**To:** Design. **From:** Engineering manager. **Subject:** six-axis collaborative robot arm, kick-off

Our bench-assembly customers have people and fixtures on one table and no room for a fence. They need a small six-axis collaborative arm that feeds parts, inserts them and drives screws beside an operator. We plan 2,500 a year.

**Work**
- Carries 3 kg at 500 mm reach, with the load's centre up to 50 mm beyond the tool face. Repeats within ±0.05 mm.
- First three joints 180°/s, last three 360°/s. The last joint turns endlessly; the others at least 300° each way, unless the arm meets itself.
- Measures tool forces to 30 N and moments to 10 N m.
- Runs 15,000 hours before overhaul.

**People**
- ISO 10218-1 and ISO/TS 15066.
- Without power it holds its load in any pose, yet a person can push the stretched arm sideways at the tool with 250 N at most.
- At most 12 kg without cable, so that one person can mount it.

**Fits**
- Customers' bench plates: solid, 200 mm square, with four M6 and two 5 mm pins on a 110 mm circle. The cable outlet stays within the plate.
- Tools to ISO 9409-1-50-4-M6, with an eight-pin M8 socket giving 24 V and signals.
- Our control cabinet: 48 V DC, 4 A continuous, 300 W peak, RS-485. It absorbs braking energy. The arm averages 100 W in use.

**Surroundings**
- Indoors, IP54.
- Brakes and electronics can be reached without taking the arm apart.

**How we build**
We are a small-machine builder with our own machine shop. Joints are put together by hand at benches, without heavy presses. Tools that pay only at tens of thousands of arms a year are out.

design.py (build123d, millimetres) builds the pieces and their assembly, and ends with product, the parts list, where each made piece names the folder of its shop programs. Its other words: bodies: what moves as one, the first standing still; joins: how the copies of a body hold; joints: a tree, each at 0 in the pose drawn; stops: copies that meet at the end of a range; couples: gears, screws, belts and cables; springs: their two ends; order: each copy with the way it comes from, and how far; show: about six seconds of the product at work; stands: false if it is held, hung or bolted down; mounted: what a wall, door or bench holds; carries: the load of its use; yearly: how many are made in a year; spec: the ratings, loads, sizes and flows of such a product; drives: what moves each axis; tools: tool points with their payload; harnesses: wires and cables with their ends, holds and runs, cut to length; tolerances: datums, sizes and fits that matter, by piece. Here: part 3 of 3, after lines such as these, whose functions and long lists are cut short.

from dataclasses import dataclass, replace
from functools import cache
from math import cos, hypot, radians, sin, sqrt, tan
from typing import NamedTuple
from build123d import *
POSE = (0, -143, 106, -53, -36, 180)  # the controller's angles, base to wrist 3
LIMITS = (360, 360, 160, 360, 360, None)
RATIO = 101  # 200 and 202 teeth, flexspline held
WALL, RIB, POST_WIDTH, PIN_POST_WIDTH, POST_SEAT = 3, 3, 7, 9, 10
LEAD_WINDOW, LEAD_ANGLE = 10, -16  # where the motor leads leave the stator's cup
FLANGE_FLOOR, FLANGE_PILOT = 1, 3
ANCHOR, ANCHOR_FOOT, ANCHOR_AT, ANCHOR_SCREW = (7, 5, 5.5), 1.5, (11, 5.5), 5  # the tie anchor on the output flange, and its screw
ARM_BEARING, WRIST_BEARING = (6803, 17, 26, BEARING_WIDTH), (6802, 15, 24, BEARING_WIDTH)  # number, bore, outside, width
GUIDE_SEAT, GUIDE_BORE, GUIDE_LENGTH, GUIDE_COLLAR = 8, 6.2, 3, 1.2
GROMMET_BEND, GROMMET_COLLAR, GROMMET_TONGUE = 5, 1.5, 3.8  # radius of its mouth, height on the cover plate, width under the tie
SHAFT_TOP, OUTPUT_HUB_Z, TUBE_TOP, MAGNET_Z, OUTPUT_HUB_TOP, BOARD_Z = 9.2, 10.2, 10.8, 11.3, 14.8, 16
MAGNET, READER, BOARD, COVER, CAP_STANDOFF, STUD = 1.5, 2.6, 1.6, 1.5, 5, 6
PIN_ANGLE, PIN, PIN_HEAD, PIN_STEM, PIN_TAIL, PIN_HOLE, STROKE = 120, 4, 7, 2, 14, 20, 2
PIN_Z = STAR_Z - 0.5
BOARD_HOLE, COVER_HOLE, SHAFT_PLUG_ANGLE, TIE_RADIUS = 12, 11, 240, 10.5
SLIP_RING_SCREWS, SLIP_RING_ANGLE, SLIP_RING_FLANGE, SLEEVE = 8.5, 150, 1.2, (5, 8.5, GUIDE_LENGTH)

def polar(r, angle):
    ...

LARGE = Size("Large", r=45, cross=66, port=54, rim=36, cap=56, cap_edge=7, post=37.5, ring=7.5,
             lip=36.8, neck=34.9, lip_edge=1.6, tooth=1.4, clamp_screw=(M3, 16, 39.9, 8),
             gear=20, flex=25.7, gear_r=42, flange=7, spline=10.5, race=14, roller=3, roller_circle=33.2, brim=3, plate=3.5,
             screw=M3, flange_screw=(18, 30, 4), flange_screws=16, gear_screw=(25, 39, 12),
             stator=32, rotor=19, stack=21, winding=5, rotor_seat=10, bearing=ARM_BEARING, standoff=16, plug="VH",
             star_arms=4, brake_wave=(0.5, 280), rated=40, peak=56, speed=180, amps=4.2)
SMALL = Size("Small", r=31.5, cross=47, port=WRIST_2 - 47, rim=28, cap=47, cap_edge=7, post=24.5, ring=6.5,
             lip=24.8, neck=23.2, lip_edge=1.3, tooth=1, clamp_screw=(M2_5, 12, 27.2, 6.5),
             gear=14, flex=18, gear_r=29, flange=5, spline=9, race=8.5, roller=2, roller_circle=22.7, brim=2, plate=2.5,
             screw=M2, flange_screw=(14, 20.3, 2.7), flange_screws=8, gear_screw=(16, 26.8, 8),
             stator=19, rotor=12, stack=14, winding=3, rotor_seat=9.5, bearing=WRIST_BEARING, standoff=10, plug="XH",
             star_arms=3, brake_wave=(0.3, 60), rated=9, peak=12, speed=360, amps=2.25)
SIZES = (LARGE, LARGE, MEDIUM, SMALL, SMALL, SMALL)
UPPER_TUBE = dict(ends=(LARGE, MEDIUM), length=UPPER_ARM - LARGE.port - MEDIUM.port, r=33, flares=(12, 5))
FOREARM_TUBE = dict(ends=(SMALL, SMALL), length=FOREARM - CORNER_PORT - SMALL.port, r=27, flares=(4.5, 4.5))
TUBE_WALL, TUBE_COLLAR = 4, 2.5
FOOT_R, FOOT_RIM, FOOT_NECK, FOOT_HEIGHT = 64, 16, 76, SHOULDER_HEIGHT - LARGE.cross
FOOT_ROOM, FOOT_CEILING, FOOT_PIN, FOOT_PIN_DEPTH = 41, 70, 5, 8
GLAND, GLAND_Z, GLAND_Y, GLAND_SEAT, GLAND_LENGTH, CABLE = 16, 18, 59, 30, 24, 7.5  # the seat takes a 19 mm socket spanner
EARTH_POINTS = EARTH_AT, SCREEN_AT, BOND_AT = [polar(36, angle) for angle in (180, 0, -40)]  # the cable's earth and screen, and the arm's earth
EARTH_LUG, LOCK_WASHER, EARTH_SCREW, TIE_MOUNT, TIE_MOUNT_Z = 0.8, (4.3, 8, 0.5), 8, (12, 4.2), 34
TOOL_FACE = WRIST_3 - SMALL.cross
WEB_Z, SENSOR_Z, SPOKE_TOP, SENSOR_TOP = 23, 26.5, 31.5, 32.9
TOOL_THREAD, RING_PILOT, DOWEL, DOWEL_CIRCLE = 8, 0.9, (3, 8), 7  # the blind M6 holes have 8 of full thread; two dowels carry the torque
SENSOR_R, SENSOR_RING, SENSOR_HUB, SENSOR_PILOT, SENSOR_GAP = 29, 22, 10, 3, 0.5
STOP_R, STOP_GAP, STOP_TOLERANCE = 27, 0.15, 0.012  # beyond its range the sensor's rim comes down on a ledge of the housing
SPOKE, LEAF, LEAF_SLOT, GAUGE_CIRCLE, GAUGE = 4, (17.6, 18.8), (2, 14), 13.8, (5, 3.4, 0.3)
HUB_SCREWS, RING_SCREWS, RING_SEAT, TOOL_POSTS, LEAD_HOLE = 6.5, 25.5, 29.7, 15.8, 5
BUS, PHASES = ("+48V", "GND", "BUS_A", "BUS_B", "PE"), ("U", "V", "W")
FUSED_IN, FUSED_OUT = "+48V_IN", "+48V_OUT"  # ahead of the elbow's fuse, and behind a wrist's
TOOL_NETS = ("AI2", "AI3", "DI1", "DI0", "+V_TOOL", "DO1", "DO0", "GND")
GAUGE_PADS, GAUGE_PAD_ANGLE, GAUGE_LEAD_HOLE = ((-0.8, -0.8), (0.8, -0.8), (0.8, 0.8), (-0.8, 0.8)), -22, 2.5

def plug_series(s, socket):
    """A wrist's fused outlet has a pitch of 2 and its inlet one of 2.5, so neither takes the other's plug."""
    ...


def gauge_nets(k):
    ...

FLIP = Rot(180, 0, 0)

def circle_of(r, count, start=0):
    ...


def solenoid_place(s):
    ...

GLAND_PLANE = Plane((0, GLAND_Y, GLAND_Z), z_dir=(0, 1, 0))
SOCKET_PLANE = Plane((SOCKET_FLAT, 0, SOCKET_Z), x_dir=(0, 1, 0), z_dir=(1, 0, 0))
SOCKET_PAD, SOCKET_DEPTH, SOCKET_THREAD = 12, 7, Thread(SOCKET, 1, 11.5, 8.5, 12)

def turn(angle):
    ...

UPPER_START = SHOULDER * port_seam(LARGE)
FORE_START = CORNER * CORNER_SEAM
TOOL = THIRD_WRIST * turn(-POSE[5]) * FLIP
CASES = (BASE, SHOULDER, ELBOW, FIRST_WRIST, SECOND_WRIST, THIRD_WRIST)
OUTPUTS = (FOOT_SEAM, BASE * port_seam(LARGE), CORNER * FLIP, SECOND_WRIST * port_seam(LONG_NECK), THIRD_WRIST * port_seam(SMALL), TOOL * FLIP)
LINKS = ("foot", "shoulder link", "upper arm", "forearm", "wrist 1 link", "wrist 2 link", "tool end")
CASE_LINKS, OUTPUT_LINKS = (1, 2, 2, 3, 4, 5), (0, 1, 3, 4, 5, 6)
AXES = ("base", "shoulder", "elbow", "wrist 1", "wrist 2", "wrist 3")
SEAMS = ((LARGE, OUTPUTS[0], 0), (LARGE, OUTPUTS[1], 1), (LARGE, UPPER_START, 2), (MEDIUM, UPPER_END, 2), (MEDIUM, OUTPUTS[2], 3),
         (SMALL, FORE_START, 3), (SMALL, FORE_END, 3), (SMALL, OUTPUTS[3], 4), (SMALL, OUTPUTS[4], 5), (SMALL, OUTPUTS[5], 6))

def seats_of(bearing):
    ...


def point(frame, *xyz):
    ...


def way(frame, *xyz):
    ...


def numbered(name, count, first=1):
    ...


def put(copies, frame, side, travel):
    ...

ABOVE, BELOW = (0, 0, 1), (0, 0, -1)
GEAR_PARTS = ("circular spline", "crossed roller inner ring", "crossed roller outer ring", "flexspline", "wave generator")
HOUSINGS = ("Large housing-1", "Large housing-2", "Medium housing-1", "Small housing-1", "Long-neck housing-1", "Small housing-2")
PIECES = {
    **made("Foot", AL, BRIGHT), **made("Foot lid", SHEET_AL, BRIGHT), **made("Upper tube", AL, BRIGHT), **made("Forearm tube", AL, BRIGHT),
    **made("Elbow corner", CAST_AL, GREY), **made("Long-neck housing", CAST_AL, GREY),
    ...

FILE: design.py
class Module:
    """The copies of one joint: how they move, what holds them and how they go together."""

    def __init__(m, i):
        s = SIZES[i]
        m.i, m.s, m.at, m.axis, m.housing = i, s, CASES[i], AXES[i], HOUSINGS[i]
        m.case_link, m.output_link = LINKS[CASE_LINKS[i]], LINKS[OUTPUT_LINKS[i]]
        m.motor, m.brake, m.clutch = f"{m.axis} motor", f"{m.axis} brake", f"{m.axis} slip clutch"
        own = lambda name, count=1: numbered(f"{s.name} {name}", count, SIZES[:i].count(s) * count + 1)
        shared = lambda name, count=1: numbered(name, count, i * count + 1)
        family = lambda name, count=1: numbered(f"{'Wrist' if s is SMALL else 'Arm'} {name}", count, i % 3 * count + 1)
        m.cap, m.gasket, m.slide_ring, m.flange, m.plate, m.tube, m.shaft, m.star, m.board, m.cover, m.stator, m.rotor = (own(name)[0] for name in (
            "cap", "cap gasket", "slide ring", "output flange", "bearing plate", "encoder tube", "motor shaft", "brake star", "drive board", "cover plate", "stator", "rotor"))
        m.gear = m.spline, m.roller_inner, m.roller_outer, m.flexspline, m.cam = [own(part)[0] for part in GEAR_PARTS]
        m.nose_seal, m.spring, m.pin, m.solenoid, m.plunger, m.motor_hub, m.motor_ring, m.output_hub, m.output_ring = (shared(name)[0] for name in (
            "Nose seal", "Brake spring", "Brake pin", "Brake solenoid", "Solenoid plunger",
            "Motor encoder hub", "Motor encoder ring", "Output encoder hub", "Output encoder ring"))
        rear = sum(len(seats_of(ARM_BEARING)(size)) for size in SIZES[:i + 1])
        m.inners, m.outers = ([family(ring)[0] if s is SMALL else f"Arm {ring}-{rear - 1}", f"Arm {ring}-{rear}"] for ring in ("bearing inner ring", "bearing outer ring"))
        m.tail_inner, m.tail_outer, m.spacer, m.shim, m.label = (shared(name)[0] for name in (
            "Tail bearing inner ring", "Tail bearing outer ring", "Brake spacer", "Brake shim", "Warning label"))
        m.grommet = shared("Cover grommet") if LIMITS[i] else []
        m.wave, m.preload, m.shaft_seal = own("brake wave washer")[0], family("bearing wave washer")[0], family("shaft seal")[0]
        m.washers, m.readers, m.solenoid_screws = shared("Friction washer", 2), shared("Encoder reader", 2), shared("Solenoid screw", 2)
        m.guides, m.cap_washers = shared("Cable guide", 2)[:1 if LIMITS[i] is None else 2], shared("Sealing washer", 3)
        m.gear_screws, m.flange_screws, m.cap_screws = own("gear screw", s.gear_screw[2]), own("flange screw", s.flange_screws), shared("Cap screw", 3)
        middle = numbered("Long standoff", 3, 3 * (i + len(SIZES)) + 1) if s is LARGE else numbered("Cover standoff", 3, 3 * (i - 2) + 1)
        m.flange_seal, m.brim_seal = own("flange seal")[0], own("brim seal")[0]
        m.key_pin = f"Key pin-{[at for _, at, _ in SEAMS].index(OUTPUTS[i]) + 1}"
        m.anchor = [f"Tie anchor-{i}", f"Tie anchor screw-{i}"] if 0 < i < len(AXES) - 1 else []
        m.standoffs = [shared("Long standoff", 3), middle, shared("Short standoff", 3)]

    def bodies(m):
        return {m.case_link: [m.housing, m.cap, m.gasket, m.slide_ring, m.plate, m.board, m.cover, m.stator, m.roller_outer, m.flexspline, m.spring, m.solenoid,
                              m.preload, m.shaft_seal, m.brim_seal, m.label, *m.grommet, *m.outers, *m.readers, *m.solenoid_screws, *m.gear_screws, *m.cap_washers, *m.cap_screws, *sum(m.standoffs, [])],
                m.output_link: [m.flange, m.tube, m.tail_inner, m.spline, m.roller_inner, m.nose_seal, m.flange_seal, m.output_hub, m.output_ring, *m.guides, *m.anchor, *m.flange_screws],
                m.motor: [m.shaft, m.rotor, m.cam, m.tail_outer, m.spacer, m.wave, m.shim, m.motor_hub, m.motor_ring, *m.inners, *m.washers],
                m.brake: [m.pin, m.plunger], m.clutch: [m.star]}

    def joins(m):
        # The slide ring is only a light push fit; the seam ring's lip and the clamp keep it in
        pressed = [(m.shaft_seal, m.plate), (m.nose_seal, m.flange), (m.slide_ring, m.housing), (m.tube, m.flange),
                   *((copy, m.shaft) for copy in (*m.inners, m.cam, m.tail_outer))]
        bonded = [(m.stator, m.housing), (m.rotor, m.shaft), (m.outers[0], m.plate), (m.outers[1], m.housing), (m.label, m.cover), *((grommet, m.cover) for grommet in m.grommet),
                  (m.motor_ring, m.motor_hub), (m.output_ring, m.output_hub), *zip(m.guides, (m.tube, m.output_hub))]
        return [*([*pair, "press"] for pair in pressed), *([*pair, "glue"] for pair in bonded), *([reader, m.board, "solder"] for reader in m.readers)]

    def joints(m):
        limit, forward = LIMITS[m.i], 1 if m.i < 3 else -1
        line = {"at": point(m.at, 0, 0, m.s.cross), "axis": way(m.at, 0, 0, forward)}
        travel = {"range": [-limit - POSE[m.i], limit - POSE[m.i]]} if limit else {}
        # The elbow folds furthest with the wrist straight; at the very end, wrist 2 touches the upper tube.
        wrist = {J4.brake: STROKE, J5.brake: STROKE, J4.axis: -90 - POSE[J4.i], J5.axis: -POSE[J5.i]} if m is J3 else {}
        return [{"name": m.axis, "type": "hinge", "on": LINKS[m.i], "moves": LINKS[m.i + 1], **line, **travel, "after": {m.brake: STROKE, **wrist}},
                {"name": m.motor, "type": "hinge", "on": m.case_link, "moves": m.motor, **line, "after": {m.brake: STROKE}},
                {"name": m.brake, "type": "slide", "on": m.case_link, "moves": m.brake, "at": m.on_pin(0), "axis": way(m.at, *BELOW), "range": [0, STROKE]},
                {"name": m.clutch, "type": "hinge", "on": m.motor, "moves": m.clutch, **line, "after": {m.brake: STROKE}, "holds_by": [m.washers[1], m.star]}]

    def on_pin(m, height):
        return point(m.at * solenoid_place(m.s), 0, 0, m.s.deck + height)

    def couple(m):
        """The motor turns with the output as its housing sees it; at base and shoulder it is the housing that moves."""
        return {"follows": m.motor, "drive": m.axis, "ratio": RATIO if m.case_link == LINKS[m.i] else -RATIO,
                "between": [m.cam, m.spline if m.case_link == LINKS[m.i] else m.flexspline], "unit": True}

    def steps(m):
        front = lambda copies: put(copies, m.at, BELOW, m.s.top)
        rear = lambda copies: put(copies, m.at, ABOVE, m.s.top)
        group = lambda name, first, *steps: {"group": f"{m.axis} {name}", "steps": [{"put": [first]}, *steps]}
        last = [rear(m.guides[1])] if len(m.guides) > 1 else []
        slip_ring = [] if last else [group("cover", m.cover, rear(["Slip ring case-1", "Slip ring rotor-1"]), rear(numbered("Slip ring screw", 2)),
                                           front(numbered("Slip ring nut", 2)), front("Slip ring sleeve-1"))]
        return [
            *slip_ring,
            group("rotor", m.shaft, rear(m.rotor), rear([m.tail_inner, m.tail_outer]), front([m.inners[0], m.outers[0]])),
            group("bearing plate", m.plate, rear(m.shaft_seal), rear(m.preload)),
            group("output", m.flange, rear(m.tube), rear(m.nose_seal), rear(m.flange_seal), front(m.guides[0]), front(m.key_pin), *map(front, m.anchor)),
            {"group": f"{m.axis} gear", "steps": [{"put": m.gear}, rear(m.brim_seal)]},
            group("board", m.board, front(m.readers), rear([m.solenoid, m.plunger]), front(m.solenoid_screws)),
            # The shaft is pressed into the rear bearing with a sleeve under its inner ring, and the cam is pressed on with the shaft's tail
            # on an anvil, so no force passes the balls. The brake's slip torque is set before the output flange covers the nose.
            group("module", m.housing, front([m.inners[1], m.outers[1]]), front(m.stator), front(f"@{m.axis} rotor"), front(f"@{m.axis} bearing plate"),
                  front(f"@{m.axis} gear"), front(m.gear_screws),
                  *map(rear, (m.spring, m.pin, m.spacer, m.washers[0], m.star, m.washers[1], m.wave, m.shim, m.motor_hub, m.motor_ring)),
                  front(m.slide_ring), front(f"@{m.axis} output"), front(m.flange_screws),
                  rear(m.output_hub), rear(m.output_ring), *last, rear(m.standoffs[0]), rear(f"@{m.axis} board"), rear(m.standoffs[1]),
                  rear(f"@{m.axis} cover" if slip_ring else m.cover), rear(m.label), *map(rear, m.grommet), rear(m.standoffs[2]))]


class Seam:
    """Two toothed flanges and their key pin, two half clamps with their screws, and the rubber ring over them."""

    def __init__(seam, k, flanges):
        seam.s, seam.at, link = SEAMS[k]
        before, name = sum(s is seam.s for s, _, _ in SEAMS[:k]), seam.s.name
        seam.link, seam.flanges, seam.ring, seam.pin = LINKS[link], flanges, f"{name} seam ring-{before + 1}", f"Key pin-{k + 1}"
        seam.halves, seam.screws = numbered(f"{name} half clamp", 2, 2 * before + 1), numbered(f"{name} clamp screw", 2, 2 * before + 1)

    def steps(seam, newcomer, side):
        closing = [put(copy, seam.at, (x, 0, 0), seam.s.r) for copy, x in zip(seam.halves + seam.screws, (1, -1, 1, -1))]
        # The ring is endless: it waits stretched over the barrel beside the seam, and is slid onto the closed clamp
        return [put(newcomer, seam.at, side, 30), *closing, {"put": [seam.ring], "in_place": "opened"}]


MODULES = J1, J2, J3, J4, J5, J6 = [Module(i) for i in range(len(AXES))]
COUPLINGS = [Seam(k, flanges) for k, flanges in enumerate((
    (J1.flange, "Foot-1"), (J2.flange, J1.housing), ("Upper tube-1", J2.housing), ("Upper tube-1", J3.housing), (J3.flange, "Elbow corner-1"),
    ("Forearm tube-1", "Elbow corner-1"), ("Forearm tube-1", J4.housing), (J4.flange, J5.housing), (J5.flange, J6.housing), (J6.flange, "Tool housing-1")))]
GAUGES, DOWELS, TOOL_STANDOFFS = numbered("Strain gauge", 4), numbered("Sensor dowel", 2), numbered("Short standoff", 2, 3 * len(SIZES) + 1)

BODIES = {link: [] for link in LINKS}
BODIES["upper arm"] += ["Upper tube-1"]
BODIES["forearm"] += ["Elbow corner-1", "Forearm tube-1"]
BODIES["wrist 2 link"] += ["Slip ring case-1", *numbered("Slip ring screw", 2), *numbered("Slip ring nut", 2)]

BODIES["tool end"] += ["Tool housing-1", "Sensor body-1", "Tool flange-1", "Sensor seal-1", "Tool socket-1", "Tool board-1", "Slip ring rotor-1", "Slip ring sleeve-1",
                       *GAUGES, *DOWELS, *TOOL_STANDOFFS, *numbered("Sensor hub screw", 4), *numbered("Sensor ring screw", 8), *numbered("Tool board screw", 2)]
for module in MODULES:
    for body, copies in module.bodies().items():
        BODIES.setdefault(body, []).extend(copies)
for coupling in COUPLINGS:
    BODIES[coupling.link] += [*coupling.halves, *coupling.screws, coupling.ring, coupling.pin]

NEWCOMERS = (("@base module", ABOVE), ("@shoulder module", ABOVE), ("@upper tube", ABOVE), ("@elbow module", BELOW), ("Elbow corner-1", BELOW),
             ("@forearm tube", ABOVE), ("@wrist 1 module", BELOW), ("@wrist 2 module", BELOW), ("@wrist 3 module", BELOW), ("@tool end", BELOW))
ORDER = [
    *(step for m in MODULES for step in m.steps()),
    *({"group": name, "steps": [{"put": [ends[0].flanges[0]]}, *(put(seam.pin, seam.at, BELOW, 10) for seam in ends)]}
      for name, ends in (("upper tube", COUPLINGS[2:4]), ("forearm tube", COUPLINGS[5:7]))),
    {"group": "sensor", "steps": [{"put": ["Sensor body-1"]}, put(DOWELS, TOOL, BELOW, 10), put(GAUGES, TOOL, BELOW, 10), put("Tool flange-1", TOOL, ABOVE, 20),
                                  put(numbered("Sensor ring screw", 8), TOOL, BELOW, 20)]},
    {"group": "tool end", "steps": [{"put": ["Tool housing-1"]}, put("Sensor seal-1", TOOL, ABOVE, 20), put("@sensor", TOOL, ABOVE, 20),
                                    put(numbered("Sensor hub screw", 4), TOOL, BELOW, 40), put(TOOL_STANDOFFS, TOOL, BELOW, 40), put("Tool board-1", TOOL, BELOW, 40),
                                    put(numbered("Tool board screw", 2), TOOL, BELOW, 40), put("Tool socket-1", TOOL, (1, 0, 0), 20)]},
    {"put": ["Foot-1"]}, put("Cable gland-1", Location(), (0, 1, 0), 20),
    *(put(copies, Location(), BELOW, FOOT_HEIGHT) for copies in (numbered("Earth lock washer", 3), numbered("Earth screw", 3), "Tie mount-1")),
    *(step for coupling, newcomer in zip(COUPLINGS, NEWCOMERS) for step in coupling.steps(*newcomer)),
    put("Lid seal-1", Location(), BELOW, 10), put("Foot lid-1", Location(), BELOW, 10), put(numbered("Lid screw", 4), Location(), BELOW, 15),
    *(put(copies, m.at, ABOVE, 40) for m in MODULES for copies in (m.gasket, m.cap, m.cap_washers, m.cap_screws)),
]


# ---------------------------------------------------------------- wiring
# Rails: 48 V, 4 A from the control cabinet, behind its 5 A time-lag fuse. The cabinet takes the braking energy, and holds the peaks of the
# whole arm to 300 W, from the elbow on to 140 W and from wrist 2 on to 90 W. At an emergency stop the drives ramp down before it cuts the supply.
# Where wires and contacts get thinner there is a fuse: 3 A at the inlet of the elbow's board, 2 A at the outlet of each wrist's, the last
# of them ahead of the slip ring. Each drive board steps 48 V down to 12 V, 0.3 A for its gate drivers, and that to 3.3 V, 0.1 A. Behind a 1 A
# fuse the tool board has two converters: 0, 12 or 24 V, 0.6 A for the tool socket, which is off until it is asked for, and 5 V, 0.15 A for two
# linear regulators, of which one gives the logic its 3.3 V and the other the gauges and their converter theirs.
# Each motor hangs on J3 of its joint's drive board. The brake solenoid (K1, on 48 V) and both encoder readers (U11, U12) are soldered to
# that board; without 48 V the brake shuts. Five wires take 48 V, the RS-485 bus and earth from board to board through the hollow shafts,
# and through the slip ring of wrist 3 to the tool board, which reads the strain gauges (J3 to J6) and serves the tool socket (J2).
# Earth reaches each housing and the tool end through the plated lands and standoffs of its board; their seats, and those of sensor body, tool
# flange and socket, are masked from paint and anodising. The cabinet bonds the return to earth, so a chafed 48 V wire clears its fuse.
# From plug to plug the two data wires are twisted together, with a lay of 20, before they are threaded.
BUS_COLOURS, PHASE_COLOURS = ("red", "black", "white", "grey", "green-yellow"), ("yellow", "green", "blue")
TOOL_COLOURS = ("white", "brown", "green", "yellow", "grey", "pink", "blue", "red")
BUS_AMPS = (4, 3.2, 2.2, 1.5, 1.1, 0.8, 0.4)  # into each joint, and into the tool end
PLUG_TOP, BUNDLE_R = {"VH": 16.6, "XH": 9.9, "PH": 8.5}, 1.8
FOOT_PLUG, TOOL_BOARD_TOP = (0, 4, GLAND_Z), WEB_Z - CAP_STANDOFF - BOARD


def end(frame, at, out, by, **more):
    return {"by": by, "at": point(frame, *at), "out": way(frame, *out), **more}


def taped(copy, start, tube, z, **more):
    return {"by": "tape", "on": copy, "at": point(start, 0, TUBE_WALL + BUNDLE_R + 0.5 - tube["r"], z), "along": way(start, *ABOVE), **more}


def bus_wires(first, second, stage, supply=BUS[0], earth=None):
    """The wrists, where the twist is taken on the shortest length, have the thinnest wires."""
    power, data = ("AWG22", "AWG22") if stage < 3 else ("AWG24" if stage == 3 else "AWG26", "AWG26")
    single, pair = f"{power} PTFE flex", f"{data} PTFE flex twisted pair"
    kinds = (single, BUS_AMPS[stage]), (single, BUS_AMPS[stage]), (pair, 0.05), (pair, 0.05), (single, 0)
    return [[net, f"{first}.{k}", earth if earth and net == "PE" else f"{second}.{k}", f"{kind} {colour}", amps]
            for k, (net, colour, (kind, amps)) in enumerate(zip((supply, *BUS[1:]), BUS_COLOURS, kinds), 1)]


def earth_lug(at, out):
    return end(Location(), (*at, FOOT_CEILING - LOCK_WASHER[2]), out, "ring M4", on=f"Earth screw-{EARTH_POINTS.index(at) + 1}", row=BELOW)


def over_plug(s, socket):
    return s.board_top + PLUG_TOP[plug_series(s, socket)] + 6.5


def up_to_plug(m, socket):
    """In the port's mouth, well outside the brake star, up past the board's flat, and over into a socket."""
    s, (x, y) = m.s, m.s.sockets[socket]
    gap = (s.board_flat + s.r - WALL) / 2
    return [point(m.at, s.r - 2, y * 0.7, s.deck + SHAFT_TOP), point(m.at, gap, y * 0.8, over_plug(s, socket) - 5), point(m.at, (gap + x) / 2, y, over_plug(s, socket))]


def in_at_port(m):
    return [point(m.at, m.s.r + 2, 2, m.s.cross), *up_to_plug(m, "port")]


def through_shaft(m, far, lengths, onward, lug=None, **holds):
    """From the shaft-side socket to the tie on the cover plate, over the grommet, and down the encoder tube to the anchor on the output side.
    Only this stretch twists; there supply and earth lie loose beside the twisted data pair. In the foot the earth ends on a lug."""
    s, head, output = m.s, m.at * turn(SHAFT_PLUG_ANGLE), OUTPUTS[m.i]
    level, socket = s.cover_z + COVER + GROMMET_COLLAR + BUNDLE_R, hypot(*s.sockets["shaft"])
    if m.anchor:
        holds["anchor"] = {"tie": m.anchor[0], "at": point(output, ANCHOR_AT[0], 0, FLANGE_FLOOR - ANCHOR[2] - BUNDLE_R), "along": way(output, 1, 0, 0)}
    return {"name": f"{m.axis.capitalize()} bus", "after": m.standoffs[2][0] if m is J2 else f"@{m.axis} module",
            "ends": {"near": {"board": m.board, "ref": "J1", "fitted_in_place": True, "keyed": "label"}, "far": far, **({"lug": lug} if lug else {})},
            "holds": {"tie": {"tie": m.grommet[0], "at": point(head, TIE_RADIUS, 0, level), "along": way(head, -1, 0, 0)}, **holds},
            "runs": [["near", lengths[0], point(head, socket - 4, 0, over_plug(s, "shaft")), "tie"],
                     ["tie", lengths[1], *(point(m.at, 0, 0, z) for z in (s.deck + BOARD_Z, s.cross, -1)), "anchor"],
                     {"via": ["anchor", *onward, "far"], "cover": "sleeve", "dressed": True}, *([["anchor", 75, "lug"]] if lug else [])],
            "wires": bus_wires("near", "far", m.i + (m.i > 1), f"{FUSED_OUT}>{BUS[0]}" if s is SMALL else BUS[0], lug and "lug.1")}


def port_socket(m, later=False):
    """later: the wires are there first, and are fed in at the port as this module is put on."""
    return {"board": m.board, "ref": "J2", **({"after": f"@{m.axis} module"} if later else {})}


def lead_ends(frame, places, z):
    return {str(k + 1): point(frame, x, y, z) for k, (x, y) in enumerate(places)}


def motor_leads(m, length):
    """They come 300 long: they are threaded through the window first and drawn on as the stator goes in, and cut and crimped afterwards."""
    s = m.s
    head = m.at * turn(LEAD_ANGLE) * Pos(s.stator - 2.3, 0, s.stack_top + s.winding) * Rot(0, 45, 0)
    size = "AWG22" if s is LARGE else "AWG24"
    return {"name": f"{m.axis.capitalize()} motor leads", "after": m.stator,
            "ends": {"winding": end(head, (0, 0, 0), ABOVE, "lead", on=m.stator, pins=lead_ends(head, circle_of(0.7, 3), 0)),
                     "drive": {"board": m.board, "ref": "J3", "fitted_in_place": True, "after": m.standoffs[1][0]}},
            "runs": [{"via": ["winding", length, point(m.at, *polar(s.r - WALL, LEAD_ANGLE), s.deck - 1), *up_to_plug(m, "motor"), "drive"], "cover": "sleeve", "dressed": True}],
            "wires": [[net, f"winding.{k + 1}", f"drive.{k + 1}", f"{size} PTFE {colour}", s.amps] for k, (net, colour) in enumerate(zip(PHASES, PHASE_COLOURS))]}


def gauge_leads(k):
    gauge = TOOL * turn(90 * k) * Pos(GAUGE_CIRCLE, 0, SENSOR_Z + SENSOR_GAP - GAUGE[2]) * FLIP
    return {"name": f"Gauge {k + 1} leads", "after": "Tool board-1",
            "ends": {"gauge": end(gauge, (0, 0, 0), ABOVE, "lead", on=GAUGES[k], pins=lead_ends(gauge, GAUGE_PADS, 0)),
                     "pads": {"board": "Tool board-1", "ref": f"J{3 + k}", "out": way(TOOL, *BELOW)}},
            "runs": [["gauge", 21, *(point(TOOL * turn(90 * k + angle), GAUGE_CIRCLE, 0, TOOL_BOARD_TOP - rise) for angle, rise in ((0, 0), (GAUGE_PAD_ANGLE / 2, 4))), "pads"]],
            "wires": [[net, f"gauge.{pin + 1}", f"pads.{pin + 1}", f"AWG32 PTFE {colour}", 0.005]
                      for pin, (net, colour) in enumerate(zip(gauge_nets(k), ("white", "red", "black", "green")))]}


SLIP_RING_TOP, SLIP_RING_STUB = SMALL.cover_z + COVER + SLIP_RING_FLANGE, SMALL.deck + OUTPUT_HUB_TOP - GUIDE_LENGTH
SLIP_RING_LEADS = circle_of(1, len(BUS))
# Net, colour, size and current. The cable's RS-485 pair is twisted (120 ohm) and has a screen of its own, whose drain wire goes to the foot.
CABLE_CORES = [*zip(BUS, BUS_COLOURS, (0.75, 0.75, 0.25, 0.25, 0.75), (BUS_AMPS[0], BUS_AMPS[0], 0.05, 0.05, 0)), ("SCREEN", "green", 0.25, 0)]
HARNESSES = [
    {"name": "Robot cable", "after": "Earth screw-1",
     "ends": {"cabinet": end(GLAND_PLANE.location, (0, 0, GLAND_LENGTH + 40), BELOW, "open"),
              "jacket": {"by": "strip", "at": [0, FOOT_ROOM + 4, GLAND_Z], "along": [0, -1, 0]},
              "plug": end(Location(), FOOT_PLUG, (0, 1, 0), "Micro-Fit 2x2", mates="Base bus.far", fitted_in_place=True),
              "earth": earth_lug(EARTH_AT, (0.5, 1, 0)), "screen": earth_lug(SCREEN_AT, (-0.5, 1, 0))},
     "holds": {"gland": {"by": "Cable gland-1", "at": point(GLAND_PLANE.location, 0, 0, GLAND_LENGTH / 2), "along": [0, -1, 0]}},
     "runs": [["cabinet", 52, "gland", 26, "jacket", 35, "plug"], ["jacket", 80, "earth"], ["jacket", 80, "screen"]],
     "cables": [{"kind": "3x0.75+3x0.25 hybrid cable with screened twisted pair and drain wire", "d": CABLE, "from": "cabinet", "to": "jacket",
                 "cores": [[net, str(k), str(k), f"{colour} {size} mm2", amps] for k, (net, colour, size, amps) in enumerate(CABLE_CORES, 1)]}],
     "wires": [[net, f"jacket.{k}", {"PE": "earth.1", "SCREEN": "screen.1"}.get(net, f"plug.{k}"), f"{size} mm2 {colour}", amps]
               for k, (net, colour, size, amps) in enumerate(CABLE_CORES, 1)]},
    through_shaft(J1, end(Location(), FOOT_PLUG, (0, -1, 0), "Micro-Fit 2x2", mates="Robot cable.plug"), (29, 196), [40], earth_lug(BOND_AT, (-1, -0.3, 0)),
                  anchor={"tie": "Tie mount-1", "at": [0, TIE_MOUNT[1] + BUNDLE_R - FOOT_ROOM, TIE_MOUNT_Z], "along": BELOW}),
    through_shaft(J2, {**port_socket(J1), "after": "@shoulder module"}, (29, 143), [55, *up_to_plug(J1, "port")]),
    {"name": "Upper arm bus", "after": "@upper tube", "ends": {"near": port_socket(J2), "far": port_socket(J3, later=True)},
     "holds": {name: taped("Upper tube-1", UPPER_START, UPPER_TUBE, z) for name, z in (("lower", 35), ("upper", UPPER_TUBE["length"] - 40))},
     "runs": [{"via": ["near", 112, *in_at_port(J2)[::-1], "lower", 71, "upper", 110, *in_at_port(J3), "far"], "cover": "twisted", "dressed": True}],
     "wires": bus_wires("near", "far", 2, f"{BUS[0]}>{FUSED_IN}")},
    through_shaft(J3, port_socket(J4, later=True), (24, 124), [92, point(FORE_START, 0, 0, 0), "lower", 58, "upper", 102, *in_at_port(J4)],
                  **{name: taped("Forearm tube-1", FORE_START, FOREARM_TUBE, z, after="@forearm tube") for name, z in (("lower", 35), ("upper", FOREARM_TUBE["length"] - 35))}),
    through_shaft(J4, port_socket(J5, later=True), (22, 114), [59, *up_to_plug(J5, "port")]),
    through_shaft(J5, port_socket(J6, later=True), (22, 114), [41, *up_to_plug(J6, "port")]),
    {"name": "Slip ring case leads", "after": J6.standoffs[2][0],
     "ends": {"drive": {"board": J6.board, "ref": "J1"},
              "ring": end(J6.at, (0, 0, SLIP_RING_TOP), ABOVE, "lead", on="Slip ring case-1", pins=lead_ends(J6.at, SLIP_RING_LEADS, SLIP_RING_TOP))},
     "runs": [["drive", 28, "ring"]], "wires": bus_wires("drive", "ring", 6, f"{FUSED_OUT}>{BUS[0]}")},
    {"name": "Slip ring rotor leads", "after": f"@{J6.axis} cover",
     "ends": {"ring": end(OUTPUTS[5], (0, 0, SLIP_RING_STUB), BELOW, "lead", on="Slip ring rotor-1", pins=lead_ends(OUTPUTS[5], SLIP_RING_LEADS, SLIP_RING_STUB)),
              "tool": {"board": "Tool board-1", "ref": "J1", "fitted_in_place": True}},
     "runs": [["ring", 108, point(TOOL, 0, 0, -1), point(TOOL, 0, -12, 3), point(TOOL, -11, -12, 3), point(TOOL, -14, -2, 2), "tool"]], "wires": bus_wires("ring", "tool", 6)},
    {"name": "Tool socket leads", "after": "Tool socket-1",
     "ends": {"socket": end(TOOL * SOCKET_PLANE.location, (0, 0, -SOCKET_DEPTH), BELOW, "lead", on="Tool socket-1",
                            pins=lead_ends(TOOL * SOCKET_PLANE.location, [*circle_of(1.2, 7), (0, 0)], -SOCKET_DEPTH)),
              "tool": {"board": "Tool board-1", "ref": "J2", "fitted_in_place": True}},
     "runs": [["socket", 27, "tool"]],
     "wires": [[net, f"socket.{k + 1}", f"tool.{k + 1}", f"AWG28 {colour}", 0.6 if k > 3 else 0.01] for k, (net, colour) in enumerate(zip(TOOL_NETS, TOOL_COLOURS))]},
    *(motor_leads(m, 65 if m.s is LARGE else 60) for m in MODULES),
    *map(gauge_leads, range(len(GAUGES))),
]


def move(seconds, *angles):
    return {"move": {axis: angle - drawn for axis, angle, drawn in zip(AXES, angles, POSE)}, "seconds": seconds}


product = {
    "name": "Six-axis collaborative robot arm, 3 kg, 500 mm",
    "yearly": 2500,
    "pieces": PIECES,
    "bodies": BODIES,
    "joins": [*(join for m in MODULES for join in m.joins()),
              *([half, flange, "clamp"] for c in COUPLINGS for half in c.halves for flange in c.flanges),
              *([c.pin, c.flanges[0], "press"] for c in COUPLINGS), ["Sensor seal-1", "Tool housing-1", "press"],
              *([gauge, "Sensor body-1", "glue"] for gauge in GAUGES), *([dowel, "Sensor body-1", "press"] for dowel in DOWELS),
              *(["Slip ring sleeve-1", other, "press"] for other in ("Slip ring rotor-1", J6.output_hub)), ["Tie mount-1", "Foot-1", "glue"]],
    "joints": [m.joints()[kind] for kind in range(4) for m in MODULES],
    "couples": [m.couple() for m in MODULES],
    "stops": [{"joint": m.brake, "at": end, "between": [m.plunger, m.solenoid]} for m in MODULES for end in (0, STROKE)],
    "springs": [{"copy": m.spring, "from": [m.case_link, m.on_pin(-PIN_HOLE)], "to": [m.brake, m.on_pin(PIN_Z - PIN_TAIL)]} for m in MODULES],
    "drives": [{"joint": m.axis, "by": [m.stator, m.rotor], "rated": m.s.rated, "peak": m.s.peak, "speed": m.s.speed, "brake": True} for m in MODULES],
    "tools": [{"on": "Tool flange-1", "at": point(TOOL, 0, 0, TOOL_FACE), "payload_kg": 3}],
    "order": ORDER,
    # Each face of the sensor's overload stop is turned in one pass with the hub's seat, and is measured from that seat
    "tolerances": {name: {"general": "ISO 2768-mK",
                          "datums": [[0, HUB_SCREWS, SENSOR_Z], [0, SENSOR_PILOT, SENSOR_Z - 1], [DOWEL_CIRCLE, 0, SENSOR_Z + side]],
                          "features": [{"at": [0, (STOP_R + SENSOR_R) / 2, SENSOR_Z + step], "place": STOP_TOLERANCE}]}
                   for name, side, step in (("Sensor body", 1, SENSOR_GAP), ("Tool housing", -1, SENSOR_GAP - STOP_GAP))},
    "harnesses": HARNESSES,
    "show": [{"move": {m.brake: STROKE for m in MODULES}, "seconds": 0.2},
             move(1.1, 10, -85, 85, -90, -90, 180), move(0.6, 10, -68, 104, -126, -90, 180), move(0.6, 10, -85, 85, -90, -90, 180),
             move(1.3, 150, -70, 62, -82, -90, 0), move(0.6, 150, -58, 80, -112, -90, 0), move(0.6, 150, -70, 62, -82, -90, 0),
             move(1.4, *POSE), {"move": {m.brake: 0 for m in MODULES}, "seconds": 0.2}],
    "carries": [{"on": ["Tool flange-1"], "newtons": 30}],
    "stands": False,
    "mounted": ["Foot-1"],
    "spec": {"grams": 10300, "volts": 48, "watts": 100, "ip": 54, "mates": [["Tool flange-1", "PCD 50"], ["Foot-1", "PCD 110"]]},
}
